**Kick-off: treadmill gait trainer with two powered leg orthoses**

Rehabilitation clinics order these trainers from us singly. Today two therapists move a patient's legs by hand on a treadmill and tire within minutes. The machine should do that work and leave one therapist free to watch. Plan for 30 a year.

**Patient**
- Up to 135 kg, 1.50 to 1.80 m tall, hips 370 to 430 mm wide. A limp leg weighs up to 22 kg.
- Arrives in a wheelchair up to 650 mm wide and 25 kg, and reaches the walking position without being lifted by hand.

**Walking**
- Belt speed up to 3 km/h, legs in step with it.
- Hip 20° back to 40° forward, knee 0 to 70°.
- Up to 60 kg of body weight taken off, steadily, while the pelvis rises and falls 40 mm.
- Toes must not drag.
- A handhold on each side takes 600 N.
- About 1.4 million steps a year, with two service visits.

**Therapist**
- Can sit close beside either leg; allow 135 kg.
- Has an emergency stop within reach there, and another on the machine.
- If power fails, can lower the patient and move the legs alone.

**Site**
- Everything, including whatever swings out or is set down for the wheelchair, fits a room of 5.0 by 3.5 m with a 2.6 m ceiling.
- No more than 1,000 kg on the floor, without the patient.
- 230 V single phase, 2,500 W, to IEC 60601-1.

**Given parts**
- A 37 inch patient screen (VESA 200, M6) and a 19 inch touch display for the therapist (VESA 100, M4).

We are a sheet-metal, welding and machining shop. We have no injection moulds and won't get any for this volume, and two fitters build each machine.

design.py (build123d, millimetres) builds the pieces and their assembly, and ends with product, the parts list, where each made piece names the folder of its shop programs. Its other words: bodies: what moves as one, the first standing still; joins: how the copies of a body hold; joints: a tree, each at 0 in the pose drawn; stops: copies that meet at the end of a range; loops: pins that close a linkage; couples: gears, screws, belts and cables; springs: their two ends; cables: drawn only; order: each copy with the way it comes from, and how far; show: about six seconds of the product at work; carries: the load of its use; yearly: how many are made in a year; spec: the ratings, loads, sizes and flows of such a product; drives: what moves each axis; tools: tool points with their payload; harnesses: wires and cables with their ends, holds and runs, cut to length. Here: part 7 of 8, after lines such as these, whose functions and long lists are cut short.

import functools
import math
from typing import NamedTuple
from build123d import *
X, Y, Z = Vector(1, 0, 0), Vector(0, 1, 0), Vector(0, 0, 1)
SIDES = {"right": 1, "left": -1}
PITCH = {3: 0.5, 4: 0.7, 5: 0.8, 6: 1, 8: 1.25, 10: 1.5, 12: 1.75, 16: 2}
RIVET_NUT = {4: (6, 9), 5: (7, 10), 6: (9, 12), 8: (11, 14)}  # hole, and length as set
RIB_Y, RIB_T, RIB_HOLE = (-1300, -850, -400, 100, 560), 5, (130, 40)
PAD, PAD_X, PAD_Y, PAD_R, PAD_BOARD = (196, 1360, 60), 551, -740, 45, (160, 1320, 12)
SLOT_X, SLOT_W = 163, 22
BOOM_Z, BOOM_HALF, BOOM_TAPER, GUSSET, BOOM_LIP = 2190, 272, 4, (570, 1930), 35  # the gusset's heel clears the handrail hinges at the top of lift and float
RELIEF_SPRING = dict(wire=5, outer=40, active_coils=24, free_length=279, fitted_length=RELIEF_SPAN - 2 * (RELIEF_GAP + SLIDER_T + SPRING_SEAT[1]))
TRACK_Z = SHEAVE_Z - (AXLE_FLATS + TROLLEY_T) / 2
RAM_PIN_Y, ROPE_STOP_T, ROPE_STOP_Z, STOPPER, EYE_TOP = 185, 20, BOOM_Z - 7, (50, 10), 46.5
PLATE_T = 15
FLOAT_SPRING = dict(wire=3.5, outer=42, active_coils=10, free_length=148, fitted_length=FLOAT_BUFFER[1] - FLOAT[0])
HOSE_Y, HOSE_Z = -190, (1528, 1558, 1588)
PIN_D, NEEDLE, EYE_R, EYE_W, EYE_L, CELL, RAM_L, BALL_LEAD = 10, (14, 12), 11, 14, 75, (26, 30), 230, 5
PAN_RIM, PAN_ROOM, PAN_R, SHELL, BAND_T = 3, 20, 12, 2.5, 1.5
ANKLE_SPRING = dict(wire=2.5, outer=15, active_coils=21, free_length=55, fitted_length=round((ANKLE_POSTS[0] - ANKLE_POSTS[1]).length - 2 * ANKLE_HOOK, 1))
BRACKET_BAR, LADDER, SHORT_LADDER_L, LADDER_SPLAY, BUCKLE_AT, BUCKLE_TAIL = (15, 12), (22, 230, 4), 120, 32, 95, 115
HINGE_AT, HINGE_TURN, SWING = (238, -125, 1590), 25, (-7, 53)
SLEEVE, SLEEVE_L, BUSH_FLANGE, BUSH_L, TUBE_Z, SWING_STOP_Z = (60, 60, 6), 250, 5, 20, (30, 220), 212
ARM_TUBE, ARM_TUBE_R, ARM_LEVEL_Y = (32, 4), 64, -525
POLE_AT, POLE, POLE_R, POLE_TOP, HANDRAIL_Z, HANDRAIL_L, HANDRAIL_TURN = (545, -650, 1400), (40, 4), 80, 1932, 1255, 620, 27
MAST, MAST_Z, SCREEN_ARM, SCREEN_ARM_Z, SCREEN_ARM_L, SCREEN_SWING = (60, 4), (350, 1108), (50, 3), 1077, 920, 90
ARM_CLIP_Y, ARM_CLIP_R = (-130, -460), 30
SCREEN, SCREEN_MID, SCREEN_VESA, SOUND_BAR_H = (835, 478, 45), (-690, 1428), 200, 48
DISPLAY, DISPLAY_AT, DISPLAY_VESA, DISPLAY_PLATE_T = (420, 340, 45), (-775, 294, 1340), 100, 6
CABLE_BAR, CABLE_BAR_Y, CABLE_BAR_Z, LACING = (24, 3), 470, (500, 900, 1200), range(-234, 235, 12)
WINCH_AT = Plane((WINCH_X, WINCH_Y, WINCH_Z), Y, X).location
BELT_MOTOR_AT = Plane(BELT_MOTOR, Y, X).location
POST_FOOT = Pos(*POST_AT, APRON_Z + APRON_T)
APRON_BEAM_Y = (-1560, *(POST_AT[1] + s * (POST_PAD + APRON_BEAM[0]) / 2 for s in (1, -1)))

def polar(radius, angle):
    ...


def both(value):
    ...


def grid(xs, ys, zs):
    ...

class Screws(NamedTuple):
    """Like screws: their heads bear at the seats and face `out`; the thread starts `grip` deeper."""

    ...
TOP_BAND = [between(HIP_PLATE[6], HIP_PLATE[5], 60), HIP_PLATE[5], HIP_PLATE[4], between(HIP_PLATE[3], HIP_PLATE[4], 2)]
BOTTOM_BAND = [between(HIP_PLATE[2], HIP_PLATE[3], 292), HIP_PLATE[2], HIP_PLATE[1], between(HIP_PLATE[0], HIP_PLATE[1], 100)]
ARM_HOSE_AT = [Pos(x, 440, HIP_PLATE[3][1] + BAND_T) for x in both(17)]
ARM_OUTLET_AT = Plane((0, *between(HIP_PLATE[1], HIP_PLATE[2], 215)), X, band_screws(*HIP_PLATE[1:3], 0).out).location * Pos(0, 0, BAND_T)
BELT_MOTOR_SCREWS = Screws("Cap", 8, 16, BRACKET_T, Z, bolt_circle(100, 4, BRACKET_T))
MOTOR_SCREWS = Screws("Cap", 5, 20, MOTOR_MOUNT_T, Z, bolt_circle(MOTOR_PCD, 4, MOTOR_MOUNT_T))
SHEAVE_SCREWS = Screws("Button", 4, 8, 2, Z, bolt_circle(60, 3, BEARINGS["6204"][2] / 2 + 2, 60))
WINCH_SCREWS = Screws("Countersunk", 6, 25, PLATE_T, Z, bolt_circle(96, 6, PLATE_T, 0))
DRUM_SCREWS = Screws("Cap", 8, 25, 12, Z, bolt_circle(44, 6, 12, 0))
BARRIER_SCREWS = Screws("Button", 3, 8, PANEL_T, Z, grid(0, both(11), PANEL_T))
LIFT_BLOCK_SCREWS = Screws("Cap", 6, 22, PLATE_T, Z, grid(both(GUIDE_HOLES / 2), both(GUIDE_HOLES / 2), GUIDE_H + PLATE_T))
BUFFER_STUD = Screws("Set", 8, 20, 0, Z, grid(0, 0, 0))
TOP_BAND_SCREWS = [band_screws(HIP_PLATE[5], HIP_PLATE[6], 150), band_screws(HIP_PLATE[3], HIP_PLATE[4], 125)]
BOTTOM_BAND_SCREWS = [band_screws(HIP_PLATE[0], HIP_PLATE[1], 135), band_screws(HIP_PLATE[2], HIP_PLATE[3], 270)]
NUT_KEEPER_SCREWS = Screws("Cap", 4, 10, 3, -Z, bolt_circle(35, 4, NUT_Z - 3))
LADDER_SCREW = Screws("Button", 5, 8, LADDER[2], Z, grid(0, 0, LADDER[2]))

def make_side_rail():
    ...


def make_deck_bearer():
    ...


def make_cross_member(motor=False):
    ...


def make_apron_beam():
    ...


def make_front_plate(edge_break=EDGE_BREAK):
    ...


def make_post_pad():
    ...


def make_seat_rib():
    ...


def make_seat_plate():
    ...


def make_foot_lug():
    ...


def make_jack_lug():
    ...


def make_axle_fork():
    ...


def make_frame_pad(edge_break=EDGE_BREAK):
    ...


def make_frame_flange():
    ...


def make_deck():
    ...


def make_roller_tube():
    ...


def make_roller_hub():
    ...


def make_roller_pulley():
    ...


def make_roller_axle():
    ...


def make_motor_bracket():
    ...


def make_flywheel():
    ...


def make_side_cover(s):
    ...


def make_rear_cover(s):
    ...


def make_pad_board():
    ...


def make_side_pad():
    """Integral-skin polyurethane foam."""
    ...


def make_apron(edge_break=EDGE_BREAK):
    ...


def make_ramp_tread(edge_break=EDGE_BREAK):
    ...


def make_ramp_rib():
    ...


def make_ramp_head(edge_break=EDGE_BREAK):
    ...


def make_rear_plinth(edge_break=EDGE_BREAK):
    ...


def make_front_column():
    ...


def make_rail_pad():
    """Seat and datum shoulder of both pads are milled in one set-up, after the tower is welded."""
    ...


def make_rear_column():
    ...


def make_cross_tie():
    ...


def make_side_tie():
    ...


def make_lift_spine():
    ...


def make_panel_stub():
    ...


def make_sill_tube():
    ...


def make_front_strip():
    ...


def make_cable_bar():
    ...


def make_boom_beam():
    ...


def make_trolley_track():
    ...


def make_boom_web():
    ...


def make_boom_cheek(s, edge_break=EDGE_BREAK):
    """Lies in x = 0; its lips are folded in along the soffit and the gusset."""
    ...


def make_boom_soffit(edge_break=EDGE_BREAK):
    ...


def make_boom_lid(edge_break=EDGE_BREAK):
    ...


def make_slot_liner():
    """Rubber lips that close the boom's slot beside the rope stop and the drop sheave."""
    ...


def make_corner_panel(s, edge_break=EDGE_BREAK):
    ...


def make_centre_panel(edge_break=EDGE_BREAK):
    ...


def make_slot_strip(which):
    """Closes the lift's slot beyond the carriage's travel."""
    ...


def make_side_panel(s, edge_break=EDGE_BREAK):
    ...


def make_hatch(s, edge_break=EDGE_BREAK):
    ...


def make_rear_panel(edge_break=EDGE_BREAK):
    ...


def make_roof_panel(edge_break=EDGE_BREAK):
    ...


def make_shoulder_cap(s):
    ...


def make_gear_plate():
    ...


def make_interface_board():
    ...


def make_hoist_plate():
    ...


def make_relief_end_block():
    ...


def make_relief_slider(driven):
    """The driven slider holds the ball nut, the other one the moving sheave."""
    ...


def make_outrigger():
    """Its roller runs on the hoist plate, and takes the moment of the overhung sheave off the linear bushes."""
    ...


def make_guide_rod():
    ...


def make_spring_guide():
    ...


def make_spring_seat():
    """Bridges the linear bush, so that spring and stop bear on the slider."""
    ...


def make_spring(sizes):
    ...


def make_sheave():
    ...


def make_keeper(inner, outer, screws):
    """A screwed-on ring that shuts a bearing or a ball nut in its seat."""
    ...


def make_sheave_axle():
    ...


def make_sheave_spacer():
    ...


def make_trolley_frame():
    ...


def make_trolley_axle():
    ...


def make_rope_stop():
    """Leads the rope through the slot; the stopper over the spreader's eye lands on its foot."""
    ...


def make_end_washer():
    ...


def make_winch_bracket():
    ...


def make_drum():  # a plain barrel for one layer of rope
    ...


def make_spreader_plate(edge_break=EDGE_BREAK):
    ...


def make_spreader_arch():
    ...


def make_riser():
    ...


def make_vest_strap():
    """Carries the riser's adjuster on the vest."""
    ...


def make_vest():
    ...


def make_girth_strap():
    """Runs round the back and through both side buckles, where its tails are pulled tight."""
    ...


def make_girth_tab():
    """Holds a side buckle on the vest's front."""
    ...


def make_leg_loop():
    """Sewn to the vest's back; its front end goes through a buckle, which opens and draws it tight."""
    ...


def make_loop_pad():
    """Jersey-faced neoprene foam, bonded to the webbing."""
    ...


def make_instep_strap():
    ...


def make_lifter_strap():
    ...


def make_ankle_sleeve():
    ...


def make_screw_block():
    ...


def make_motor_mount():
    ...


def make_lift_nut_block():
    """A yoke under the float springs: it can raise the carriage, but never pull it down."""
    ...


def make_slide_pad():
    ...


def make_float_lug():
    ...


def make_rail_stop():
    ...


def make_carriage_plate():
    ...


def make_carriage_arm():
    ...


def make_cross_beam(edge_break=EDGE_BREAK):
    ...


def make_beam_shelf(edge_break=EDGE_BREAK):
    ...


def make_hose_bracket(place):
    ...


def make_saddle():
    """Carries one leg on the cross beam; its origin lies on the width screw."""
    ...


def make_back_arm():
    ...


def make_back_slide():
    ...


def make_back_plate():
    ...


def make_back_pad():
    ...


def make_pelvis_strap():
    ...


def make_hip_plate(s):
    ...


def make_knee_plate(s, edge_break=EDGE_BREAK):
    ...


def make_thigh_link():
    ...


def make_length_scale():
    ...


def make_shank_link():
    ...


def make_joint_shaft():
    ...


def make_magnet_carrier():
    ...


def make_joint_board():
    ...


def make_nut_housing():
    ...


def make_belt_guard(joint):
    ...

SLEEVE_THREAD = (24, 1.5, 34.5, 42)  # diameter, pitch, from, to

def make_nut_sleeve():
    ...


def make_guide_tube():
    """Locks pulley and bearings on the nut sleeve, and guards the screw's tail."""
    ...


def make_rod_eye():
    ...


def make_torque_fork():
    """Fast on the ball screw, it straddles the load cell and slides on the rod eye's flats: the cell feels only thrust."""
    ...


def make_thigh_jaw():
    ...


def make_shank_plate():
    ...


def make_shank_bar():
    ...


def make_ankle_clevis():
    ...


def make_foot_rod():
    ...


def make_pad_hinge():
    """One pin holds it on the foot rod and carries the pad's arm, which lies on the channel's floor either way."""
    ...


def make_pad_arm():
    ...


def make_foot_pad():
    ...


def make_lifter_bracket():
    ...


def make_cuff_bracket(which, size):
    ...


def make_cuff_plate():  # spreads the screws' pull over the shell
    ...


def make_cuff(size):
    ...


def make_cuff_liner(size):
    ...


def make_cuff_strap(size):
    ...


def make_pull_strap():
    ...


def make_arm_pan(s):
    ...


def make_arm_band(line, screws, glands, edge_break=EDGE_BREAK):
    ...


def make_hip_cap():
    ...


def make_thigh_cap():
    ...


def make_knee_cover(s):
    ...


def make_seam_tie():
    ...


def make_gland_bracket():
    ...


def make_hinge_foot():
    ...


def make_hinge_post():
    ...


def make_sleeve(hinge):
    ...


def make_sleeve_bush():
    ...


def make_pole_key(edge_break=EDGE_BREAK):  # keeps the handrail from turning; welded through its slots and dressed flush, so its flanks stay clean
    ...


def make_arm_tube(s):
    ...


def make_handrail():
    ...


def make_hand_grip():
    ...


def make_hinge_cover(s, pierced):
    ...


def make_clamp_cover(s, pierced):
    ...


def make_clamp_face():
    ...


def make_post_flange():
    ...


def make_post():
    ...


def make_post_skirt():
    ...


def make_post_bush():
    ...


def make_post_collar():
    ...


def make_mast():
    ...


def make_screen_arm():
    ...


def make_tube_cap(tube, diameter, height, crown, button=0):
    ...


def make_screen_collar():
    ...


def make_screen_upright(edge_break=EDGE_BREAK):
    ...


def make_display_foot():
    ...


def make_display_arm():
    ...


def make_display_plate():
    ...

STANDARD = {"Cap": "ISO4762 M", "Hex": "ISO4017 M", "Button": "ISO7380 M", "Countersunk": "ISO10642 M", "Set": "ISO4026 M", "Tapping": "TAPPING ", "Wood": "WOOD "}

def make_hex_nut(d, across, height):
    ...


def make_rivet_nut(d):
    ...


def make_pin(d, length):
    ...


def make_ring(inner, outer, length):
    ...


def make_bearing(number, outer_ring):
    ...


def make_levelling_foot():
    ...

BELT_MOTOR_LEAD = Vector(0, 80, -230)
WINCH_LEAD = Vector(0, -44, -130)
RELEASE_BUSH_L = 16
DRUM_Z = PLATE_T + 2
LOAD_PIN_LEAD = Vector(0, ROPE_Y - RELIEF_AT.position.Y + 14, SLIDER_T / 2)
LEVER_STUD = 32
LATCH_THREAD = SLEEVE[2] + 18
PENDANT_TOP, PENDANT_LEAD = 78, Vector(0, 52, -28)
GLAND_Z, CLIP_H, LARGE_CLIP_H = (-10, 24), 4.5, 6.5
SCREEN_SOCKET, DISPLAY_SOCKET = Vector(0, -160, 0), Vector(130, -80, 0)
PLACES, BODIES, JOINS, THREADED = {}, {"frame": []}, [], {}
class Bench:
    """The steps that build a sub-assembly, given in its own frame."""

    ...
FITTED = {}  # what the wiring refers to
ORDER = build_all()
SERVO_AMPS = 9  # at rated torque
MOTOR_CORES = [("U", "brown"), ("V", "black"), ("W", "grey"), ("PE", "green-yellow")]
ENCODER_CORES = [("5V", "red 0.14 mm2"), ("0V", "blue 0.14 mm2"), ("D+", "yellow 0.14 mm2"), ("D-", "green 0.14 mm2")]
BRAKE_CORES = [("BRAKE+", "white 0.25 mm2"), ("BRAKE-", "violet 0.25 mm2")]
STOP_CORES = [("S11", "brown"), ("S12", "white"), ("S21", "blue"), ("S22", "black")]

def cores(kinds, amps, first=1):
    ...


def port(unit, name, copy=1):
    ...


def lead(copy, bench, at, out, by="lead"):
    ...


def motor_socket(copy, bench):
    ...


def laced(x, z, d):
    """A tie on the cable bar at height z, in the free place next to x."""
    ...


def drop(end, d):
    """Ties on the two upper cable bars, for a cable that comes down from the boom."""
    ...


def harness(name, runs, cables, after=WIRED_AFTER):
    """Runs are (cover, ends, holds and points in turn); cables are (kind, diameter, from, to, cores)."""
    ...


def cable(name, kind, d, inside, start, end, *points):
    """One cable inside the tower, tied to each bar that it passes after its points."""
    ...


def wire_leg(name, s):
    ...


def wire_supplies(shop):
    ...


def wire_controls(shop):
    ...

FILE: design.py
def wire_motors(shop):
    kind, plain = "4x1.0 screened cable with encoder pairs", cores(MOTOR_CORES, SERVO_AMPS) + cores(ENCODER_CORES, 0.1, 5)
    braked = plain + cores(BRAKE_CORES, 0.4, 9)
    motor, servo = motor_socket("Lift motor-1", FITTED["Lift motor"]), port("Servo drive", "motor", 3)
    harness("lift motor", [(None, motor, FITTED["spine clip"], (-60, 270, 1165), servo)], [(kind, 7.9, motor, servo, braked)])
    cable("winch motor", kind, 7.9, braked, lead("Winch gear motor-1", shop.on(WINCH_AT), WINCH_LEAD, -Y), port("Servo drive", "motor", 4), (-90, 420, 1700))
    cable("relief motor", kind, 7.9, braked, motor_socket("Relief motor-1", FITTED["Relief motor"]), port("Servo drive", "motor", 5), (68, 340, 1330))
    cable("belt motor", "4x1.0 screened cable with encoder pairs", 8.5, cores(MOTOR_CORES, 7) + braked[4:], lead("Belt motor-1", shop.on(BELT_MOTOR_AT), BELT_MOTOR_LEAD, Y), port("Belt drive", "motor"))
    supply, bus = cores([("+48V", "red"), ("0V", "black")], 3.2), cores([("CANH", "white"), ("CANL", "blue"), ("GND", "black")], 0.05)
    leads = (("trolley supply", "2x0.75 thin-wall cable", 4.4, supply, 32, "Motor supply"), ("trolley CAN", "3x0.14 screened cable", 4, bus, 52, "Controller"))
    for (name, kind, d, inside, x, unit), clips in zip(leads, FITTED["trolley clips"]):
        start, end = lead("Trolley drive-1", shop, (x, RAM_PIN_Y - 18, TRACK_Z + 29), Y), port(unit, "trolley")
        harness(name, [(None, start, *clips, (x, 530, BOOM_Z), *drop(end, d), end)], [(kind, d, start, end, inside)])


def wire_outside(shop):
    display, gland = lead("Operator display-1", FITTED["display"], DISPLAY_SOCKET, -Z, "RJ45"), FITTED["display gland"]
    computer = port("Display computer", "operator")
    harness("operator display", [(None, computer, laced(-230, CABLE_BAR_Z[1], 6), gland, display)], [("Cat6", 6, computer, display, 0.3)])

    computer, screen = port("Display computer", "patient"), lead("Patient screen-1", FITTED["screen"], SCREEN_SOCKET, -Z, "RJ45")
    post, gland = shop.on(POST_FOOT), FITTED["apron gland"]
    ribs = [(PAD_X, y, RIB_HOLE[0] - RIB_HOLE[1] + 5) for y in RIB_Y[3::-1]]
    under_arm = [{"by": f"Arm clip-{k}", "at": post.point(0, y, SCREEN_ARM_Z - ARM_CLIP_R), "along": [0, 1, 0]} for k, y in enumerate(ARM_CLIP_Y, 1)]
    coil = [post.point(*polar(radius, angle), z) for radius, angle, z in ((115, 120, 95), (60, 185, 190), (55, 255, 300), (55, 320, 410), (55, 30, 510), (55, 100, 610), (42, 170, 740), (36, 250, 900))]
    runs = [(None, computer, laced(-150, CABLE_BAR_Z[0], 5), (100, 520, 160), (400, 520, 115), (PAD_X, 330, 100), *ribs, (PAD_X, APRON_BEAM_Y[0], 112), gland), ("grey spiral", gland, *coil, *under_arm), (None, under_arm[1], post.point(50, -530, SCREEN_ARM_Z - 15), post.point(100, -620, SCREEN_ARM_Z + 110), screen)]
    harness("patient screen", runs, [("Cat6", 5, computer, screen, 0.7)])

    wire_handrail(shop, "left", -1)


def wire_handrail(shop, name, s):
    """The cord of a handrail's stop, along its arm and over the carriage into the tower."""
    pendant, hinge = FITTED[f"{name} pendant"], shop.on(Pos(s * HINGE_AT[0], *HINGE_AT[1:]) * Rot(0, 0, 90 - s * (90 + HINGE_TURN)))
    if s < 0:
        unit, relay, kind, inside = "Pendant", port("Safety relay", "pendant"), "7x0.25 robot cable", STOP_CORES + [("+24V", "red"), ("UP", "yellow"), ("DOWN", "green")]
    else:
        unit, relay, kind, inside = "Handrail stop", port("Safety relay", "right stop"), "4x0.5 robot cable", STOP_CORES
    start, below = lead(f"{unit}-1", pendant, PENDANT_LEAD, -Z), TUBE_Z[0] - ARM_TUBE[0] / 2 - 3.5
    at_clamp = {"tie": f"Arm tube {name}-1", "at": [s * POLE_AT[0], -428, 1477], "along": [0, 0.8, 0.6]}
    at_hinge = {"tie": f"Arm tube {name}-1", "at": hinge.point(190, 0, below), "along": hinge.way(X)}
    inner, shelf = (FITTED[f"{name} {place} glands"][2] for place in ("inner", "shelf"))
    bars = [laced(x, z, 6) for x, z in ((s * (SLOT_X + 70), CABLE_BAR_Z[2]), (relay["at"][0], CABLE_BAR_Z[1]))]
    runs = [("white spiral", start, pendant.point(s * 90, 200, -190), pendant.point(s * 110, 420, -140), pendant.point(s * 60, 520, 60), at_clamp), (None, at_clamp, (s * 515, -300, 1565), at_hinge, (s * 260, -290, 1630), shelf, inner, (s * (SLOT_X + 45), 260, HOSE_Z[2] + 20), (s * (SLOT_X + 70), 440, HOSE_Z[2] - 20), *bars, relay)]
    harness(unit.lower(), runs, [(kind, 6, start, relay, cores(inside, 0.05))], f"Hand grip-{2 if s < 0 else 1}")


def wire_all():
    for name, s in SIDES.items():
        wire_leg(name, s)
    for stage in (wire_outside, wire_supplies, wire_controls, wire_motors):
        stage(Bench("trainer"))
    wire_handrail(Bench("trainer"), "right", 1)


wire_all()

# ---- Materials and bought units

WHITE, BLACK = "#eeefec paint", "#1c1d1f paint"
FRAME, BLACK_STEEL, ZINC_STEEL = ("mild steel S235", WHITE), ("mild steel S235", BLACK), ("mild steel S235", "zinc steel")
LOADED_FRAME, WHITE_STEEL, PANEL = ("structural steel S355", WHITE), ("steel DC01", WHITE), ("aluminium 5052-H32", WHITE)
ALUMINIUM, STRONG_ALUMINIUM = ("aluminium 6061-T6", "aluminium"), ("aluminium 7075-T6", "aluminium")
SHAFT_STEEL, STAINLESS = ("steel C45", "blackened steel"), ("stainless steel 304", "stainless steel")
WHITE_ABS, CREAM_ABS, CREAM_NYLON = ("ABS", "#eeefec plastic"), ("ABS", "#ece5bd plastic"), ("PA12", "#ece5bd paint")
ACETAL, RUBBER, FABRIC = ("acetal (POM)", "black plastic"), ("rubber EPDM", "black rubber"), ("fabric", "#1b1c1f plastic")

SERVO = "servo motor 48 V 400 W, 1.27 N m, 3000 rpm, 60 mm flange, with absolute encoder"
BRAKED_SERVO = SERVO + " and spring brake"
LIFT_GEAR_MOTOR = "servo gear motor 48 V 400 W with 5:1 planetary gearbox, absolute encoder and brake"
WINCH_GEAR_MOTOR = "servo gear motor 48 V 400 W with 120:1 strain wave gear, absolute encoder, spring brake with hand release lever, and centrifugal lowering brake"
TROLLEY_DRIVE = "linear actuator 48 V 150 W, 2500 N, stroke 600, self-locking, with end switches, position sensor and CAN driver"
RELEASE = "pull handle with return spring, M20 panel bush and wire, stroke 20"
BELT_GEAR_MOTOR = "servo gear motor 230 V 1500 W with 4:1 planetary gearbox, encoder and spring brake"
GAS_SPRING = "gas spring 475 N, size 10/28 with grease chamber, progression 20%, stroke 400, 885 extended"
LINEAR_GUIDE = "linear guide, size 25 profile rail with block"
LATCH = "spring index plunger M20x1.5, hardened pin 12"
PENDANT = "pendant with rail clamp, two keys and two-channel emergency stop, 24 V"
HANDRAIL_STOP = "two-channel emergency stop in a housing with rail clamp, 24 V"
PATIENT_SCREEN = "37 inch display with sound bar, powered over HDBaseT, 48 V 60 W, VESA 200"
OPERATOR_DISPLAY = "19 inch touch display, powered over HDBaseT, 48 V 25 W, VESA 100"


def made(material, finish, **more):
    return {"material": material, "finish": finish, **more}


def bought(name, finish, grams, threads=(), **more):
    return {"bought": name, "finish": finish, "grams": grams, **({"threads": threads} if threads else {}), **more}


def thread(male, d, pitch, start, end):
    return {"male": male, "d": d, "pitch": pitch, "from": [0, 0, start], "to": [0, 0, end]}


def rivet_thread(d):
    return thread(False, d, PITCH[d], -RIVET_NUT[d][1], -4)


def tapped(screws, depth):
    mouths = [point - screws.out * screws.grip for point in screws.seats]
    return [{"male": False, "d": screws.d, "pitch": PITCH[screws.d], "from": list(mouth), "to": list(mouth - screws.out * depth)} for mouth in mouths]


MADE = {
    "Side rail": made(*FRAME),
    "Deck bearer": made(*FRAME),
    "Cross member": made(*FRAME),
    "Motor bearer": made(*FRAME),
    "Apron beam": made(*FRAME),
    "Front plate": made(*FRAME),
    "Post pad": made(*FRAME),
    "Seat rib": made(*FRAME),
    "Seat plate": made(*FRAME),
    "Foot lug": made(*LOADED_FRAME),
    "Jack lug": made(*FRAME),
    "Axle fork": made(*FRAME),
    "Frame pad": made(*FRAME),
    "Frame flange": made(*FRAME),
    "Deck": made("phenolic laminate", "dark grey plastic"),
    "Roller tube": made(*ZINC_STEEL),
    "Roller hub": made(*ALUMINIUM),
    "Roller pulley": made(*ALUMINIUM),
    "Roller axle": made(*SHAFT_STEEL),
    "Motor bracket": made(*ZINC_STEEL),
    "Flywheel": made(*SHAFT_STEEL),
    "Side cover right": made(*WHITE_ABS),
    "Side cover left": made(*WHITE_ABS),
    "Rear cover right": made(*WHITE_ABS),
    "Rear cover left": made(*WHITE_ABS),
    "Pad board": made("plywood", "plywood"),
    "Side pad": made("foam", "#2a2b2b plastic"),
    "Apron": made(*FRAME),
    "Ramp tread": made(*PANEL),
    "Ramp rib": made(*PANEL),
    "Ramp head": made(*PANEL),
    "Rear plinth": made(*PANEL),
    "Front column": made(*FRAME),
    "Rail pad": made(*FRAME),
    "Rear column": made(*FRAME),
    "Cross tie": made(*FRAME),
    "Side tie": made(*FRAME),
    "Lift spine": made(*FRAME),
    "Panel stub": made(*FRAME),
    "Sill tube": made(*FRAME),
    "Front strip": made(*FRAME),
    "Cable bar": made(*FRAME),
    "Boom beam": made(*FRAME),
    "Trolley track": made(*FRAME),
    "Boom web": made(*FRAME),
    "Boom cheek right": made(*WHITE_STEEL),
    "Boom cheek left": made(*WHITE_STEEL),
    "Boom soffit": made(*PANEL),
    "Boom lid": made(*PANEL),
    "Slot liner": made(*RUBBER),
    "Corner panel right": made(*PANEL),
    "Corner panel left": made(*PANEL),
    "Centre panel": made(*PANEL),
    "Slot strip lower": made("rubber EPDM", "#9a9c9b plastic"),
    "Slot strip middle": made("rubber EPDM", "#9a9c9b plastic"),
    "Slot strip upper": made(*RUBBER),
    "Side panel right": made(*PANEL),
    "Side panel left": made(*PANEL),
    "Hatch right": made(*WHITE_STEEL),
    "Hatch left": made(*WHITE_STEEL),
    "Rear panel": made(*PANEL),
    "Roof panel": made(*PANEL),
    "Shoulder cap right": made("PA12", WHITE),
    "Shoulder cap left": made("PA12", WHITE),
    "Electrical plate": made("aluminium 5052-H32", "aluminium"),
    "Interface board": made("FR4", "green plastic"),
    "Hoist plate": made(*ALUMINIUM),
    "Relief end block": made(*ALUMINIUM),
    "Spring slider": made(*ALUMINIUM),
    "Sheave slider": made(*ALUMINIUM),
    "Spring guide": made(*ACETAL),
    "Spring seat": made(*STAINLESS),
    "Relief spring": made("spring steel", "steel"),
    "Sheave": made(*SHAFT_STEEL),
    "Sheave keeper": made(*STAINLESS),
    "Outrigger": made(*ALUMINIUM),
    "Sheave axle": made("hardened shaft steel", "steel"),
    "Sheave spacer": made(*ALUMINIUM),
    "Trolley frame": made(*ALUMINIUM),
    "Trolley axle": made(*SHAFT_STEEL),
    "Rope stop": made(*ACETAL),
    "End washer": made(*STAINLESS),
    "Winch bracket": made(*ALUMINIUM),
    "Drum": made(*SHAFT_STEEL),
    "Spreader plate": made("aluminium 7075-T6", BLACK),
    "Spreader arch": made("aluminium 7075-T6", WHITE),
    "Riser": made(*FABRIC),
    "Vest strap": made(*FABRIC),
    "Harness vest": made(*FABRIC),
    "Girth strap": made(*FABRIC),
    "Girth tab": made(*FABRIC),
    "Leg loop": made(*FABRIC),
    "Loop pad": made("foam", "black plastic"),
    "Instep strap": made(*FABRIC),
    "Lifter strap": made("fabric", "#a9abb0 plastic"),
    "Ankle sleeve": made(*FABRIC),
    "Screw block": made(*ALUMINIUM),
    "Motor mount": made(*ALUMINIUM),
    "Lift nut block": made(*ALUMINIUM),
    "Slide pad": made(*ACETAL),
    "Float lug": made(*ALUMINIUM),
    "Float spring": made("spring steel", "steel"),
    "Rail stop": made(*ALUMINIUM),
    "Carriage plate": made(*ALUMINIUM),
    "Carriage arm": made(*ALUMINIUM),
    "Cross beam": made(*ALUMINIUM),
    "Beam shelf": made("aluminium 6061-T6", WHITE),
    "Hose bracket shelf": made(*WHITE_STEEL),
    "Hose bracket inner": made(*WHITE_STEEL),
    "Saddle": made(*ALUMINIUM),
    "Back rest arm": made(*ALUMINIUM),
    "Back rest slide": made(*ALUMINIUM),
    "Back rest plate": made(*ALUMINIUM),
    "Back pad": made("foam", "#2a2b2b plastic"),
    "Pelvis strap": made(*FABRIC),
    "Hip plate A": made(*STRONG_ALUMINIUM),
    "Hip plate B": made(*STRONG_ALUMINIUM),
    "Knee plate A": made(*STRONG_ALUMINIUM),
    "Knee plate B": made(*STRONG_ALUMINIUM),
    "Thigh link": made(*STRONG_ALUMINIUM),
    "Length scale": made("aluminium 5052-H32", "black anodised aluminium"),
    "Shank link": made(*STRONG_ALUMINIUM),
    "Joint shaft": made("alloy steel 42CrMo4", "blackened steel"),
    "Magnet carrier": made("PA12", "black plastic"),
    "Joint board": made("FR4", "green plastic"),
    "Nut housing": made(*STRONG_ALUMINIUM),
    "Belt guard hip": made("PA12", "black plastic"),
    "Belt guard knee": made("PA12", "black plastic"),
    "Nut sleeve": made(*SHAFT_STEEL, threads=[thread(True, *SLEEVE_THREAD)]),
    "Nut keeper": made(*STAINLESS),
    "Guide tube": made(*ALUMINIUM, threads=[thread(False, *SLEEVE_THREAD[:2], 0, 14)]),
    "Rod eye": made(*SHAFT_STEEL),
    "Torque fork": made(*STRONG_ALUMINIUM),
    "Thigh jaw": made(*ALUMINIUM),
    "Shank plate": made(*ALUMINIUM),
    "Shank bar": made(*ALUMINIUM),
    "Ankle clevis": made(*ALUMINIUM),
    "Ankle spring": made("spring steel", "steel"),
    "Foot rod": made("steel C45", "zinc steel"),
    "Pad hinge": made(*ALUMINIUM),
    "Pad arm": made("steel C45", "zinc steel"),
    "Foot pad": made(*RUBBER),
    "Lifter bracket": made(*STRONG_ALUMINIUM),
    "Cuff bracket thigh": made(*STRONG_ALUMINIUM),
    "Cuff bracket calf": made(*STRONG_ALUMINIUM),
    "Cuff bracket ankle": made(*STRONG_ALUMINIUM),
    "Cuff thigh": made("ABS", "black plastic"),
    "Cuff calf": made("ABS", "black plastic"),
    "Cuff shank": made("ABS", "black plastic"),
    "Cuff plate": made(*STAINLESS),
    "Cuff liner thigh": made("foam", "black plastic"),
    "Cuff liner calf": made("foam", "black plastic"),
    "Cuff liner shank": made("foam", "black plastic"),
    "Cuff strap thigh": made(*FABRIC),
    "Cuff strap calf": made(*FABRIC),
    "Cuff strap shank": made(*FABRIC),
    "Pull strap": made("fabric", "#b5232f plastic"),
    "Arm pan A": made(*CREAM_ABS),
    "Arm pan B": made(*CREAM_ABS),
    "Arm band top": made(*PANEL),
    "Arm band bottom": made(*PANEL),
    "Hip cap": made(*CREAM_NYLON),
    "Thigh cap": made(*CREAM_NYLON),
    "Knee cover A": made(*CREAM_NYLON),
    "Knee cover B": made(*CREAM_NYLON),
    "Seam tie": made(*STAINLESS),
    "Gland bracket": made(*STAINLESS),
    "Hinge foot": made("steel C45", WHITE),
    "Hinge post": made("alloy steel 42CrMo4", "blackened steel"),
    "Hinge sleeve": made(*FRAME),
    "Clamp sleeve": made(*FRAME),
    "Sleeve bush": made(*ACETAL),
    "Arm tube right": made(*LOADED_FRAME),
    "Arm tube left": made(*LOADED_FRAME),
    "Handrail": made("mild steel S235", "blackened steel"),
    "Pole key": made("mild steel S235", "blackened steel"),
    "Hand grip": made("PA12", "#3a3a3c paint"),
    "Hinge cover A": made(*CREAM_NYLON),
    "Hinge cover A pierced": made(*CREAM_NYLON),
    "Hinge cover B": made(*CREAM_NYLON),
    "Hinge cover B pierced": made(*CREAM_NYLON),
    "Clamp cover A": made(*CREAM_NYLON),
    "Clamp cover A pierced": made(*CREAM_NYLON),
    "Clamp cover B": made(*CREAM_NYLON),
    "Clamp cover B pierced": made(*CREAM_NYLON),
    "Clamp face": made(*CREAM_ABS),
    "Post flange": made(*FRAME),
    "Post": made(*FRAME),
    "Post skirt": made(*ALUMINIUM),
    "Post bush": made(*ALUMINIUM),
    "Post collar": made(*ALUMINIUM),
    "Mast": made(*FRAME),
    "Screen arm": made(*FRAME),
    "Mast cap": made(*ALUMINIUM),
    "Arm cap": made(*ALUMINIUM),
    "Screen collar": made("aluminium 6061-T6", WHITE),
    "Screen upright": made(*FRAME),
    "Display foot": made(*BLACK_STEEL),
    "Display arm": made(*BLACK_STEEL),
    "Display plate": made(*BLACK_STEEL),
}
BOUGHT = {
    "Levelling foot": bought("levelling foot M16 x 64, pad 70", "zinc steel", 300, [thread(True, 16, 2, 26, 80)]),
    "Rivet nut M4": bought("knurled rivet nut M4, small countersunk head", "zinc steel", 1.1, [rivet_thread(4)]),
    "Rivet nut M5": bought("knurled rivet nut M5, small countersunk head", "zinc steel", 1.5, [rivet_thread(5)]),
    "Rivet nut M6": bought("knurled rivet nut M6, small countersunk head", "zinc steel", 3.3, [rivet_thread(6)]),
    "Rivet nut M8": bought("knurled rivet nut M8, small countersunk head", "zinc steel", 5, [rivet_thread(8)]),
    "Foot nut": {"bought": "ISO4035 M16"},
    "Dowel 10x20": {"bought": "ISO2338 10x20"},
    "Dowel 10x22": bought("hardened and ground dowel pin 10m6 x 22 to ISO 8734", "steel", 14),
    "Dowel 10x40": bought("hardened and ground dowel pin 10m6 x 40 to ISO 8734", "steel", 25),
    "Dowel 10x80": bought("hardened and ground dowel pin 10m6 x 80 to ISO 8734", "steel", 49),
    "Dowel 6x20": bought("hardened and ground dowel pin 6m6 x 20 to ISO 8734", "steel", 4.4),
    "Dowel 6x40": bought("hardened and ground dowel pin 6m6 x 40 to ISO 8734", "steel", 9),
    "Dowel 10x60": bought("hardened and ground dowel pin 10m6 x 60 to ISO 8734", "steel", 37),
    "Dowel 10x90": bought("hardened and ground dowel pin 10m6 x 90 to ISO 8734", "steel", 55),
    "Bearing 6201 inner": {"bought": "BEARING 6201"},
    "Bearing 6201 outer": {"bought": "BEARING 6201"},
    "Bearing 6203 inner": {"bought": "BEARING 6203"},
    "Bearing 6203 outer": {"bought": "BEARING 6203"},
    "Bearing 6204 inner": {"bought": "BEARING 6204"},
    "Bearing 6204 outer": {"bought": "BEARING 6204"},
    "Bearing 7201 inner": bought("angular contact ball bearing 7201 B 12x32x10, sealed", "steel", 12),
    "Bearing 7201 outer": bought("angular contact ball bearing 7201 B 12x32x10, sealed", "steel", 24),

    "Bearing 7905 inner": bought("angular contact ball bearing 7905 25x42x9", "steel", 17),
    "Bearing 7905 outer": bought("angular contact ball bearing 7905 25x42x9", "steel", 28),
    "Needle bearing": bought("drawn cup needle bearing HK1012", "steel", 5),
    "Guide rod": bought("hardened and ground linear shaft 20 h6 x 406", "steel", 1000),
    "Linear bush": bought("linear ball bush LM20UU", "steel", 90),
    "Relief buffer": bought("hollow elastomer spring 28 x 21 x 60, polyurethane 92 Shore A", "#c8742a plastic", 20),
    "Encoder magnet": bought("diametral encoder magnet 6 x 2.5", "nickel", 0.5),
    "Limit magnet": bought("neodymium magnet 3 x 2", "nickel", 0.1),
    "Board spacer": bought("nylon spacer 3.2 x 6 x 5", "white plastic", 0.1),
    "Walking belt": bought("endless treadmill belt 650 x 3295, PVC on polyester", "#2b2c2d plastic", 5200, material="rubber"),
    "Ribbed belt": bought("ribbed belt 10 PJ 914", "black rubber", 70, material="rubber"),
    "Toothed belt hip": bought("toothed belt HTD 260-5M-12", "black rubber", 12, material="rubber"),
    "Toothed belt knee": bought("toothed belt HTD 250-5M-12", "black rubber", 12, material="rubber"),
    "Motor pulley hip": bought("toothed pulley HTD 17-5M with clamp hub, bore 14", "aluminium", 25),
    "Nut pulley hip": bought("toothed pulley HTD 34-5M, bore 25 S7", "aluminium", 75),
    "Motor pulley knee": bought("toothed pulley HTD 24-5M with clamp hub, bore 14", "aluminium", 40),
    "Nut pulley knee": bought("toothed pulley HTD 24-5M, bore 25 S7", "aluminium", 30),
    "Belt motor": bought(BELT_GEAR_MOTOR, "#23384c paint", 12600, tapped(BELT_MOTOR_SCREWS, 15)),
    "Belt motor shaft": bought(BELT_GEAR_MOTOR, "steel", 370),
    "Leg motor": bought(SERVO, BLACK, 1230, tapped(MOTOR_SCREWS, 12)),
    "Leg motor shaft": bought(SERVO, "steel", 72),
    "Relief motor": bought(BRAKED_SERVO, BLACK, 1650, tapped(MOTOR_SCREWS, 12)),
    "Relief motor shaft": bought(BRAKED_SERVO, "steel", 72),
    "Lift motor": bought(LIFT_GEAR_MOTOR, BLACK, 2780, tapped(MOTOR_SCREWS, 12)),
    "Lift motor shaft": bought(LIFT_GEAR_MOTOR, "steel", 72),
    "Winch gear motor": bought(WINCH_GEAR_MOTOR, BLACK, 3900, tapped(WINCH_SCREWS, 14)),
    "Winch flange": bought(WINCH_GEAR_MOTOR, "steel", 800, tapped(DRUM_SCREWS.at(Pos(0, 0, DRUM_Z)), 16)),
    "Winch brake lever": bought(WINCH_GEAR_MOTOR, "zinc steel", 140),
    "Release bush": bought(RELEASE, "blackened steel", 40, [thread(True, 20, 1.5, -RELEASE_BUSH_L, 0)]),
    "Release handle": bought(RELEASE, "black plastic", 40),
    "Trolley drive": bought(TROLLEY_DRIVE, "aluminium", 3300),
    "Trolley drive rod": bought(TROLLEY_DRIVE, "stainless steel", 1100),
    "Hoist limit switch": bought("retro-reflective light barrier 24 V, range 2 m, with lead", "black plastic", 15, tapped(BARRIER_SCREWS, 8)),
    "Hoist limit reflector": bought("prism reflector in a block housing", "black plastic", 8, tapped(BARRIER_SCREWS, 8)),
    "Lift rail": bought(LINEAR_GUIDE, "steel", 2240),
    "Width rail": bought(LINEAR_GUIDE, "steel", 2820),
    "Guide block": bought(LINEAR_GUIDE, "steel", 510, tapped(LIFT_BLOCK_SCREWS, 9)),
    "Lift screw": bought("lead screw Tr16x2 with bronze nut, self-locking", "steel", 540),
    "Lift nut": bought("lead screw Tr16x2 with bronze nut, self-locking", "bronze", 140),
    "Width screw": bought("lead screw Tr16x4 with bronze nut, self-locking", "steel", 310),
    "Width nut": bought("lead screw Tr16x4 with bronze nut, self-locking", "bronze", 140),
    "Relief screw": bought("ball screw 16x5 x 425 with cylindrical nut", "steel", 580),
    "Relief nut": bought("ball screw 16x5 x 425 with cylindrical nut", "steel", 120),
    "Ball screw": bought("ball screw 16x5 x 125 with cylindrical nut and wipers", "steel", 175, [thread(False, 8, 1.25, 0, 14)]),
    "Ball nut": bought("ball screw 16x5 x 125 with cylindrical nut and wipers", "steel", 120),
    "Load cell": bought("in-line load cell 5 kN, M8 studs, 1 kohm bridge", "stainless steel", 80, [thread(True, 8, 1.25, -10, 0), thread(True, 8, 1.25, CELL[1], CELL[1] + 10)]),
    "Coupling": bought("jaw coupling 30 x 35 with clamp hubs, 14 and 12", "aluminium", 55),
    "Handwheel": bought("lobed hand knob 63 with collet clamp, bore 12", "black plastic", 70),
    "Gas spring": bought(GAS_SPRING, BLACK, 620),
    "Gas spring rod": bought(GAS_SPRING, "chrome", 305),
    "Float buffer": bought("rubber buffer 30 x 60 with M8 stud", "black rubber", 65, [thread(True, 8, 1.25, -BUFFER_STUD.length, 0)]),
    "Rail buffer": bought("damping washer 40 x 20 x 10, polyurethane 90 Shore A", "#c8742a plastic", 11),
    "Load pin": bought("flanged load pin 10 kN, 20 mm, 24 V, 0-10 V", "stainless steel", 190, [{"male": True, "d": 20, "pitch": 1, "from": list(LOAD_PIN_LEAD - Y * 7), "to": list(LOAD_PIN_LEAD)}]),
    "Spring sensor": bought("linear position sensor 150 mm, 24 V, 0-10 V", "aluminium", 130),
    "Spring sensor rod": bought("linear position sensor 150 mm, 24 V, 0-10 V", "stainless steel", 50),
    "Eye bolt": bought("lifting eye bolt DIN 580 M10", "zinc steel", 110, [thread(True, 10, 1.5, -17, 0)]),
    "Rope stopper": bought("hook stopper 50 for 5 mm rope", "black plastic", 22),
    "Eye bolt nut": {"bought": "ISO4035 M10"},
    "Load pin nut": bought("steel lock nut M20x1", "zinc steel", 9, [thread(False, 20, 1, 0, 6)]),
    "Axle collar": bought("slit clamp collar 20 x 34 x 10, with its screw", "blackened steel", 42),
    "Track roller stud": bought("stud-type track roller CF10-1, 26 x 12", "steel", 30, [thread(True, 10, 1.25, -23, -PLATE_T)]),
    "Track roller": bought("stud-type track roller CF10-1, 26 x 12", "steel", 30),
    "Track roller nut": bought("lock nut M10x1.25", "zinc steel", 8, [thread(False, 10, 1.25, 0, 6)]),
    "Snap hook": bought("screw-gate carabiner 8 x 84, 12 kN", "stainless steel", 62),
    "Snap hook gate": bought("screw-gate carabiner 8 x 84, 12 kN", "stainless steel", 30),
    "Front buckle": bought("side-release buckle 38, black", "black plastic", 14),
    "Side buckle": bought("side-release buckle 38 with ladder-lock adjuster, red", "#d3302f plastic", 14),
    "Riser adjuster": bought("acetal cam clamp buckle 38, 2.5 kN", "black plastic", 16),
    "Loop buckle": bought("acetal cam clamp buckle 50, 3 kN", "black plastic", 24),
    "Lifter buckle plug": bought("side-release buckle 25, plug half with ladder-lock adjuster", "black plastic", 5),
    "Lifter buckle socket": bought("side-release buckle 25, socket half", "black plastic", 6),
    "Ladder strap": bought("toothed ladder strap 22 x 230", "#dcdcd6 plastic", 18),
    "Short ladder strap": bought("toothed ladder strap 22 x 120", "#dcdcd6 plastic", 9),
    "Ratchet buckle": bought("ratchet buckle clamp 22 with tail", "black plastic", 45, tapped(LADDER_SCREW.at(Pos(BUCKLE_TAIL, 0)), 4)),
    "Clamp lever": bought("adjustable clamp lever M8 x 32", "black plastic", 70, [thread(True, 8, 1.25, 0, LEVER_STUD)]),
    "Latch body": bought(LATCH, "blackened steel", 58, [thread(True, 20, 1.5, 0, LATCH_THREAD)]),
    "Weld nut M8": bought("weld nut DIN 929 M8", "steel", 5, [thread(False, 8, 1.25, 0, 6.5)], material="mild steel S235"),
    "Latch nut": bought("plain steel nut M20x1.5 to ISO 8673", "steel", 64, [thread(False, 20, 1.5, 0, 18)], material="mild steel S235"),
    "Latch pin": bought(LATCH, "black plastic", 55),
    "Pole plug": bought("ribbed tube plug 40", "black plastic", 6),
    "Pendant": bought(PENDANT, "#4a4c4e plastic", 320),
    "Pendant stop knob": bought(PENDANT, "#c4283c plastic", 20),
    "Handrail stop": bought(HANDRAIL_STOP, "#4a4c4e plastic", 300),
    "Handrail stop knob": bought(HANDRAIL_STOP, "#c4283c plastic", 20),
    "Stop button": bought("emergency stop button 22 mm, two NC contacts, 24 V 3 A", "#b0203a plastic", 60, [thread(True, 22, 1, -14, 0)]),
    "Stop button nut": bought("lock nut M22x1", "black plastic", 3, [thread(False, 22, 1, 0, 5)]),
    "Main switch": bought("two-pole rotary main switch 230 V 20 A", "black plastic", 140),
    "Mains inlet": bought("IEC C20 inlet 230 V 16 A with mains filter and two-pole 13 A circuit breaker", "zinc steel", 520),
    "Cable clip": bought("adhesive cable clip 4.5", "white plastic", 0.6),
    "Large cable clip": bought("adhesive cable clip 8", "white plastic", 1),
    "Arm clip": bought("cable clip on a band for 50 mm tube", "white plastic", 3),
    "Small gland": bought("cable gland M20x1.5 with reducing seal for cables of 4 to 10 mm", "black plastic", 14, [thread(True, 20, 1.5, GLAND_Z[0], 0)]),
    "Cable gland": bought("cable gland M20x1.5 with two-hole seal", "black plastic", 12, [thread(True, 20, 1.5, GLAND_Z[0], 0)]),
    "Conduit fitting": bought("cable gland M20x1.5 for corrugated conduit 21", "black plastic", 11, [thread(True, 20, 1.5, GLAND_Z[0], 0)]),
    "Gland nut": bought("lock nut M20x1.5", "black plastic", 2, [thread(False, 20, 1.5, 0, 5)]),
    "Standoff": bought("hex standoff M4 x 20, male and female", "zinc steel", 6, [thread(True, 4, 0.7, -8, 0), thread(False, 4, 0.7, PAN_ROOM - 10, PAN_ROOM)]),
    "Earth tab steel": bought("stud-welded earth tab 6.3, steel", "steel", 1, material="mild steel S235"),
    "Earth tab aluminium": bought("stud-welded earth tab 6.3, aluminium", "aluminium", 0.4, material="aluminium 5052-H32"),
    "Earth stud": bought("welded earth stud M6 with contact collar, nut and toothed washer", "steel", 12, material="mild steel S235"),
    "Earth bar": bought("earth bar with seven screw terminals on a conducting foot", "brass", 180),
    "Spring anchor": bought("spring anchor post M5 x 26", "stainless steel", 7, [thread(True, 5, 0.8, -8, 0)]),
    "Patient screen": bought(PATIENT_SCREEN, "#dfe1e2 plastic", 6500, tapped(Screws("Cap", 6, 0, 0, -Z, grid(both(SCREEN_VESA / 2), both(SCREEN_VESA / 2), 0)), 15)),
    "Patient screen panel": bought(PATIENT_SCREEN, "#141618 plastic", 1500),
    "Operator display": bought(OPERATOR_DISPLAY, "white plastic", 3800, tapped(Screws("Cap", 4, 0, 0, -Z, grid(both(DISPLAY_VESA / 2), both(DISPLAY_VESA / 2), 0)), 15)),
    "Operator display panel": bought(OPERATOR_DISPLAY, "#a9d3f2 plastic", 400),
    "Transformer": bought("medical isolation transformer 230 V / 230 V 2500 VA, enclosed", "#55595c paint", 24000),
    "Motor supply": bought("power supply 230 V to 48 V 1500 W with eight fused outputs and brake chopper", "aluminium", 2400),
    "Belt drive": bought("four-quadrant servo drive 230 V 1500 W, EtherCAT, with safe torque off, brake resistor and brake output", "#303336 plastic", 1800),
    "Terminal strip": bought("covered terminal strip 230 V 24 A with earth bar and 6 A fuses", "#9b9fa2 plastic", 350),
    "Control supply": bought("power supply 230 V to 24 V 240 W", "aluminium", 700),
    "Contactor": bought("safety contactor 230 V 18 A, 24 V coil, mirror contact", "#d8d9d5 plastic", 450),
    "Safety relay": bought("two-channel emergency stop relay 24 V for three stops in series, with manual reset, feedback loop and outputs delayed 0.5 s", "#e6c619 plastic", 300),
    "Display computer": bought("fanless computer 24 V 40 W with two powered HDBaseT ports", "#303336 paint", 1100),
    "Controller": bought("real-time controller 24 V 15 W, EtherCAT and CAN", "#9b9fa2 plastic", 700),
    "Servo drive": bought("servo drive 48 V 10 A, 30 A peak, EtherCAT, with safe torque off and brake output", "#303336 plastic", 600),
}
PIECES = {
    **{name: {"folder": name.lower().replace(" ", "_"), **piece} for name, piece in MADE.items()},
    **BOUGHT,
    **{name: {"bought": f"{STANDARD[head]}{d}x{length}"} for name, (head, d, length) in THREADED.items()},
}


def copies(name, piece):
    return [place * piece for place in PLACES[name]]


if __name__ == "__main__":
    assembly = Compound(children=[
        *copies("Side rail", make_side_rail()),  # Side rail
        *copies("Deck bearer", make_deck_bearer()),  # Deck bearer
        *copies("Cross member", make_cross_member()),  # Cross member
        *copies("Motor bearer", make_cross_member(True)),  # Motor bearer
        *copies("Apron beam", make_apron_beam()),  # Apron beam
        *copies("Front plate", make_front_plate()),  # Front plate
        *copies("Post pad", make_post_pad()),  # Post pad
        *copies("Seat rib", make_seat_rib()),  # Seat rib
        *copies("Seat plate", make_seat_plate()),  # Seat plate
        *copies("Foot lug", make_foot_lug()),  # Foot lug
        *copies("Jack lug", make_jack_lug()),  # Jack lug
        *copies("Axle fork", make_axle_fork()),  # Axle fork
        *copies("Frame pad", make_frame_pad()),  # Frame pad
        *copies("Frame flange", make_frame_flange()),  # Frame flange
        *copies("Deck", make_deck()),  # Deck
        *copies("Roller tube", make_roller_tube()),  # Roller tube
        *copies("Roller hub", make_roller_hub()),  # Roller hub
        *copies("Roller pulley", make_roller_pulley()),  # Roller pulley
        *copies("Roller axle", make_roller_axle()),  # Roller axle
        *copies("Motor bracket", make_motor_bracket()),  # Motor bracket
        *copies("Flywheel", make_flywheel()),  # Flywheel
        *copies("Side cover right", make_side_cover(1)),  # Side cover right
        *copies("Side cover left", make_side_cover(-1)),  # Side cover left
        *copies("Rear cover right", make_rear_cover(1)),  # Rear cover right
        *copies("Rear cover left", make_rear_cover(-1)),  # Rear cover left
        *copies("Pad board", make_pad_board()),  # Pad board
        *copies("Side pad", make_side_pad()),  # Side pad
        *copies("Apron", make_apron()),  # Apron
        *copies("Ramp tread", make_ramp_tread()),  # Ramp tread
        *copies("Ramp rib", make_ramp_rib()),  # Ramp rib
        *copies("Ramp head", make_ramp_head()),  # Ramp head
        *copies("Rear plinth", make_rear_plinth()),  # Rear plinth
        *copies("Front column", make_front_column()),  # Front column
        *copies("Rail pad", make_rail_pad()),  # Rail pad
        *copies("Rear column", make_rear_column()),  # Rear column
        *copies("Cross tie", make_cross_tie()),  # Cross tie
        *copies("Side tie", make_side_tie()),  # Side tie
        *copies("Lift spine", make_lift_spine()),  # Lift spine
        *copies("Panel stub", make_panel_stub()),  # Panel stub
        *copies("Sill tube", make_sill_tube()),  # Sill tube
        *copies("Front strip", make_front_strip()),  # Front strip
        *copies("Cable bar", make_cable_bar()),  # Cable bar
        *copies("Boom beam", make_boom_beam()),  # Boom beam
        *copies("Trolley track", make_trolley_track()),  # Trolley track
        *copies("Boom web", make_boom_web()),  # Boom web
        *copies("Boom cheek right", make_boom_cheek(1)),  # Boom cheek right
        *copies("Boom cheek left", make_boom_cheek(-1)),  # Boom cheek left
        *copies("Boom soffit", make_boom_soffit()),  # Boom soffit
        *copies("Boom lid", make_boom_lid()),  # Boom lid
        *copies("Slot liner", make_slot_liner()),  # Slot liner
        *copies("Corner panel right", make_corner_panel(1)),  # Corner panel right
        *copies("Corner panel left", make_corner_panel(-1)),  # Corner panel left
        *copies("Centre panel", make_centre_panel()),  # Centre panel
        *copies("Slot strip lower", make_slot_strip("lower")),  # Slot strip lower
        *copies("Slot strip middle", make_slot_strip("middle")),  # Slot strip middle
        *copies("Slot strip upper", make_slot_strip("upper")),  # Slot strip upper
        *copies("Side panel right", make_side_panel(1)),  # Side panel right
        *copies("Side panel left", make_side_panel(-1)),  # Side panel left
        *copies("Hatch right", make_hatch(1)),  # Hatch right
        *copies("Hatch left", make_hatch(-1)),  # Hatch left
        *copies("Rear panel", make_rear_panel()),  # Rear panel
        *copies("Roof panel", make_roof_panel()),  # Roof panel
        *copies("Shoulder cap right", make_shoulder_cap(1)),  # Shoulder cap right
        *copies("Shoulder cap left", make_shoulder_cap(-1)),  # Shoulder cap left
        *copies("Electrical plate", make_gear_plate()),  # Electrical plate
        *copies("Interface board", make_interface_board()),  # Interface board
        *copies("Hoist plate", make_hoist_plate()),  # Hoist plate
        *copies("Relief end block", make_relief_end_block()),  # Relief end block
        *copies("Spring slider", make_relief_slider(True)),  # Spring slider
        *copies("Sheave slider", make_relief_slider(False)),  # Sheave slider
        *copies("Spring guide", make_spring_guide()),  # Spring guide
        *copies("Spring seat", make_spring_seat()),  # Spring seat
        *copies("Relief spring", make_spring(RELIEF_SPRING)),  # Relief spring
        *copies("Sheave", make_sheave()),  # Sheave
        *copies("Sheave keeper", make_keeper(41, 72, SHEAVE_SCREWS)),  # Sheave keeper
        *copies("Outrigger", make_outrigger()),  # Outrigger
        *copies("Sheave axle", make_sheave_axle()),  # Sheave axle
        *copies("Sheave spacer", make_sheave_spacer()),  # Sheave spacer
        *copies("Trolley frame", make_trolley_frame()),  # Trolley frame
        *copies("Trolley axle", make_trolley_axle()),  # Trolley axle
        *copies("Rope stop", make_rope_stop()),  # Rope stop
        *copies("End washer", make_end_washer()),  # End washer
        *copies("Winch bracket", make_winch_bracket()),  # Winch bracket
        *copies("Drum", make_drum()),  # Drum
        *copies("Spreader plate", make_spreader_plate()),  # Spreader plate
        *copies("Spreader arch", make_spreader_arch()),  # Spreader arch
        *copies("Riser", make_riser()),  # Riser
        *copies("Vest strap", make_vest_strap()),  # Vest strap
        *copies("Harness vest", make_vest()),  # Harness vest
        *copies("Girth strap", make_girth_strap()),  # Girth strap
        *copies("Girth tab", make_girth_tab()),  # Girth tab
        *copies("Leg loop", make_leg_loop()),  # Leg loop
        *copies("Loop pad", make_loop_pad()),  # Loop pad
        *copies("Instep strap", make_instep_strap()),  # Instep strap
        *copies("Lifter strap", make_lifter_strap()),  # Lifter strap
        *copies("Ankle sleeve", make_ankle_sleeve()),  # Ankle sleeve
        *copies("Screw block", make_screw_block()),  # Screw block
        *copies("Motor mount", make_motor_mount()),  # Motor mount
        *copies("Lift nut block", make_lift_nut_block()),  # Lift nut block
        *copies("Slide pad", make_slide_pad()),  # Slide pad
        *copies("Float lug", make_float_lug()),  # Float lug
        *copies("Float spring", make_spring(FLOAT_SPRING)),  # Float spring
        *copies("Rail stop", make_rail_stop()),  # Rail stop
        *copies("Carriage plate", make_carriage_plate()),  # Carriage plate
        *copies("Carriage arm", make_carriage_arm()),  # Carriage arm
        *copies("Cross beam", make_cross_beam()),  # Cross beam
        *copies("Beam shelf", make_beam_shelf()),  # Beam shelf
        *copies("Hose bracket shelf", make_hose_bracket("shelf")),  # Hose bracket shelf
        *copies("Hose bracket inner", make_hose_bracket("inner")),  # Hose bracket inner
        *copies("Saddle", make_saddle()),  # Saddle
        *copies("Back rest arm", make_back_arm()),  # Back rest arm
        *copies("Back rest slide", make_back_slide()),  # Back rest slide
        *copies("Back rest plate", make_back_plate()),  # Back rest plate
        *copies("Back pad", make_back_pad()),  # Back pad
        *copies("Pelvis strap", make_pelvis_strap()),  # Pelvis strap
        *copies("Hip plate A", make_hip_plate(1)),  # Hip plate A
        *copies("Hip plate B", make_hip_plate(-1)),  # Hip plate B
        *copies("Knee plate A", make_knee_plate(1)),  # Knee plate A
        *copies("Knee plate B", make_knee_plate(-1)),  # Knee plate B
        *copies("Thigh link", make_thigh_link()),  # Thigh link
        *copies("Length scale", make_length_scale()),  # Length scale
        *copies("Shank link", make_shank_link()),  # Shank link
        *copies("Joint shaft", make_joint_shaft()),  # Joint shaft
        *copies("Magnet carrier", make_magnet_carrier()),  # Magnet carrier
        *copies("Joint board", make_joint_board()),  # Joint board
        *copies("Nut housing", make_nut_housing()),  # Nut housing
        *copies("Belt guard hip", make_belt_guard("hip")),  # Belt guard hip
        *copies("Belt guard knee", make_belt_guard("knee")),  # Belt guard knee
        *copies("Nut sleeve", make_nut_sleeve()),  # Nut sleeve
        *copies("Nut keeper", make_keeper(20, 44, NUT_KEEPER_SCREWS)),  # Nut keeper
        *copies("Guide tube", make_guide_tube()),  # Guide tube
        *copies("Rod eye", make_rod_eye()),  # Rod eye
        *copies("Torque fork", make_torque_fork()),  # Torque fork
        *copies("Thigh jaw", make_thigh_jaw()),  # Thigh jaw
        *copies("Shank plate", make_shank_plate()),  # Shank plate
        *copies("Shank bar", make_shank_bar()),  # Shank bar
        *copies("Ankle clevis", make_ankle_clevis()),  # Ankle clevis
        *copies("Ankle spring", make_spring(ANKLE_SPRING)),  # Ankle spring
        *copies("Foot rod", make_foot_rod()),  # Foot rod
        *copies("Pad hinge", make_pad_hinge()),  # Pad hinge
        *copies("Pad arm", make_pad_arm()),  # Pad arm
        *copies("Foot pad", make_foot_pad()),  # Foot pad
        *copies("Lifter bracket", make_lifter_bracket()),  # Lifter bracket
        *copies("Cuff bracket thigh", make_cuff_bracket("thigh", "thigh")),  # Cuff bracket thigh
        *copies("Cuff bracket calf", make_cuff_bracket("calf", "calf")),  # Cuff bracket calf
        *copies("Cuff bracket ankle", make_cuff_bracket("ankle", "shank")),  # Cuff bracket ankle
        *copies("Cuff thigh", make_cuff("thigh")),  # Cuff thigh
        *copies("Cuff calf", make_cuff("calf")),  # Cuff calf
        *copies("Cuff shank", make_cuff("shank")),  # Cuff shank
        *copies("Cuff plate", make_cuff_plate()),  # Cuff plate
        *copies("Cuff liner thigh", make_cuff_liner("thigh")),  # Cuff liner thigh
        *copies("Cuff liner calf", make_cuff_liner("calf")),  # Cuff liner calf
        *copies("Cuff liner shank", make_cuff_liner("shank")),  # Cuff liner shank
        *copies("Cuff strap thigh", make_cuff_strap("thigh")),  # Cuff strap thigh
        *copies("Cuff strap calf", make_cuff_strap("calf")),  # Cuff strap calf
        *copies("Cuff strap shank", make_cuff_strap("shank")),  # Cuff strap shank
        *copies("Pull strap", make_pull_strap()),  # Pull strap
        *copies("Arm pan A", make_arm_pan(1)),  # Arm pan A
        *copies("Arm pan B", make_arm_pan(-1)),  # Arm pan B
        *copies("Arm band top", make_arm_band(TOP_BAND, TOP_BAND_SCREWS, ARM_HOSE_AT)),  # Arm band top
        *copies("Arm band bottom", make_arm_band(BOTTOM_BAND, BOTTOM_BAND_SCREWS, [ARM_OUTLET_AT])),  # Arm band bottom
        *copies("Hip cap", make_hip_cap()),  # Hip cap
        *copies("Thigh cap", make_thigh_cap()),  # Thigh cap
        *copies("Knee cover A", make_knee_cover(1)),  # Knee cover A
        *copies("Knee cover B", make_knee_cover(-1)),  # Knee cover B
        *copies("Seam tie", make_seam_tie()),  # Seam tie
        *copies("Gland bracket", make_gland_bracket()),  # Gland bracket
        *copies("Hinge foot", make_hinge_foot()),  # Hinge foot
        *copies("Hinge post", make_hinge_post()),  # Hinge post
        *copies("Hinge sleeve", make_sleeve(True)),  # Hinge sleeve
        *copies("Clamp sleeve", make_sleeve(False)),  # Clamp sleeve
        *copies("Sleeve bush", make_sleeve_bush()),  # Sleeve bush
        *copies("Arm tube right", make_arm_tube(1)),  # Arm tube right
        *copies("Arm tube left", make_arm_tube(-1)),  # Arm tube left
        *copies("Handrail", make_handrail()),  # Handrail
        *copies("Pole key", make_pole_key()),  # Pole key
        *copies("Hand grip", make_hand_grip()),  # Hand grip
        *copies("Hinge cover A", make_hinge_cover(1, False)),  # Hinge cover A
        *copies("Hinge cover A pierced", make_hinge_cover(1, True)),  # Hinge cover A pierced
        *copies("Hinge cover B", make_hinge_cover(-1, False)),  # Hinge cover B
        *copies("Hinge cover B pierced", make_hinge_cover(-1, True)),  # Hinge cover B pierced
        *copies("Clamp cover A", make_clamp_cover(1, False)),  # Clamp cover A
        *copies("Clamp cover A pierced", make_clamp_cover(1, True)),  # Clamp cover A pierced
        *copies("Clamp cover B", make_clamp_cover(-1, False)),  # Clamp cover B
        *copies("Clamp cover B pierced", make_clamp_cover(-1, True)),  # Clamp cover B pierced
        *copies("Clamp face", make_clamp_face()),  # Clamp face
        *copies("Post flange", make_post_flange()),  # Post flange
        *copies("Post", make_post()),  # Post
        *copies("Post skirt", make_post_skirt()),  # Post skirt
        *copies("Post bush", make_post_bush()),  # Post bush
        *copies("Post collar", make_post_collar()),  # Post collar
        *copies("Mast", make_mast()),  # Mast
        *copies("Screen arm", make_screen_arm()),  # Screen arm
        *copies("Mast cap", make_tube_cap(MAST, 46, 28, 16, 28)),  # Mast cap
        *copies("Arm cap", make_tube_cap(SCREEN_ARM, 49, 36, 22)),  # Arm cap
        *copies("Screen collar", make_screen_collar()),  # Screen collar
        *copies("Screen upright", make_screen_upright()),  # Screen upright
        *copies("Display foot", make_display_foot()),  # Display foot
        *copies("Display arm", make_display_arm()),  # Display arm
        *copies("Display plate", make_display_plate()),  # Display plate
        *copies("Levelling foot", make_levelling_foot()),  # Levelling foot
        *copies("Rivet nut M4", make_rivet_nut(4)),  # Rivet nut M4
        *copies("Rivet nut M5", make_rivet_nut(5)),  # Rivet nut M5
        *copies("Rivet nut M6", make_rivet_nut(6)),  # Rivet nut M6
        *copies("Rivet nut M8", make_rivet_nut(8)),  # Rivet nut M8
        *copies("Foot nut", make_hex_nut(16, 24, 8)),  # Foot nut
        *copies("Dowel 10x20", make_pin(10, 20)),  # Dowel 10x20
        *copies("Dowel 10x22", make_pin(10, 22)),  # Dowel 10x22
        *copies("Dowel 10x40", make_pin(10, 40)),  # Dowel 10x40
        *copies("Dowel 10x80", make_pin(10, 80)),  # Dowel 10x80
        *copies("Dowel 6x20", make_pin(6, 20)),  # Dowel 6x20
        *copies("Dowel 6x40", make_pin(6, 40)),  # Dowel 6x40
        *copies("Dowel 10x60", make_pin(10, 60)),  # Dowel 10x60
        *copies("Dowel 10x90", make_pin(10, 90)),  # Dowel 10x90
        *copies("Bearing 6201 inner", make_bearing("6201", False)),  # Bearing 6201 inner
        *copies("Bearing 6201 outer", make_bearing("6201", True)),  # Bearing 6201 outer
        *copies("Bearing 6203 inner", make_bearing("6203", False)),  # Bearing 6203 inner
        *copies("Bearing 6203 outer", make_bearing("6203", True)),  # Bearing 6203 outer
        *copies("Bearing 6204 inner", make_bearing("6204", False)),  # Bearing 6204 inner
        *copies("Bearing 6204 outer", make_bearing("6204", True)),  # Bearing 6204 outer
        *copies("Bearing 7201 inner", make_bearing("7201", False)),  # Bearing 7201 inner
        *copies("Bearing 7201 outer", make_bearing("7201", True)),  # Bearing 7201 outer
        *copies("Bearing 7905 inner", make_bearing("7905", False)),  # Bearing 7905 inner
        *copies("Bearing 7905 outer", make_bearing("7905", True)),  # Bearing 7905 outer
        *copies("Needle bearing", make_ring(PIN_D + 0.04, *NEEDLE)),  # Needle bearing
        *copies("Guide rod", make_guide_rod()),  # Guide rod
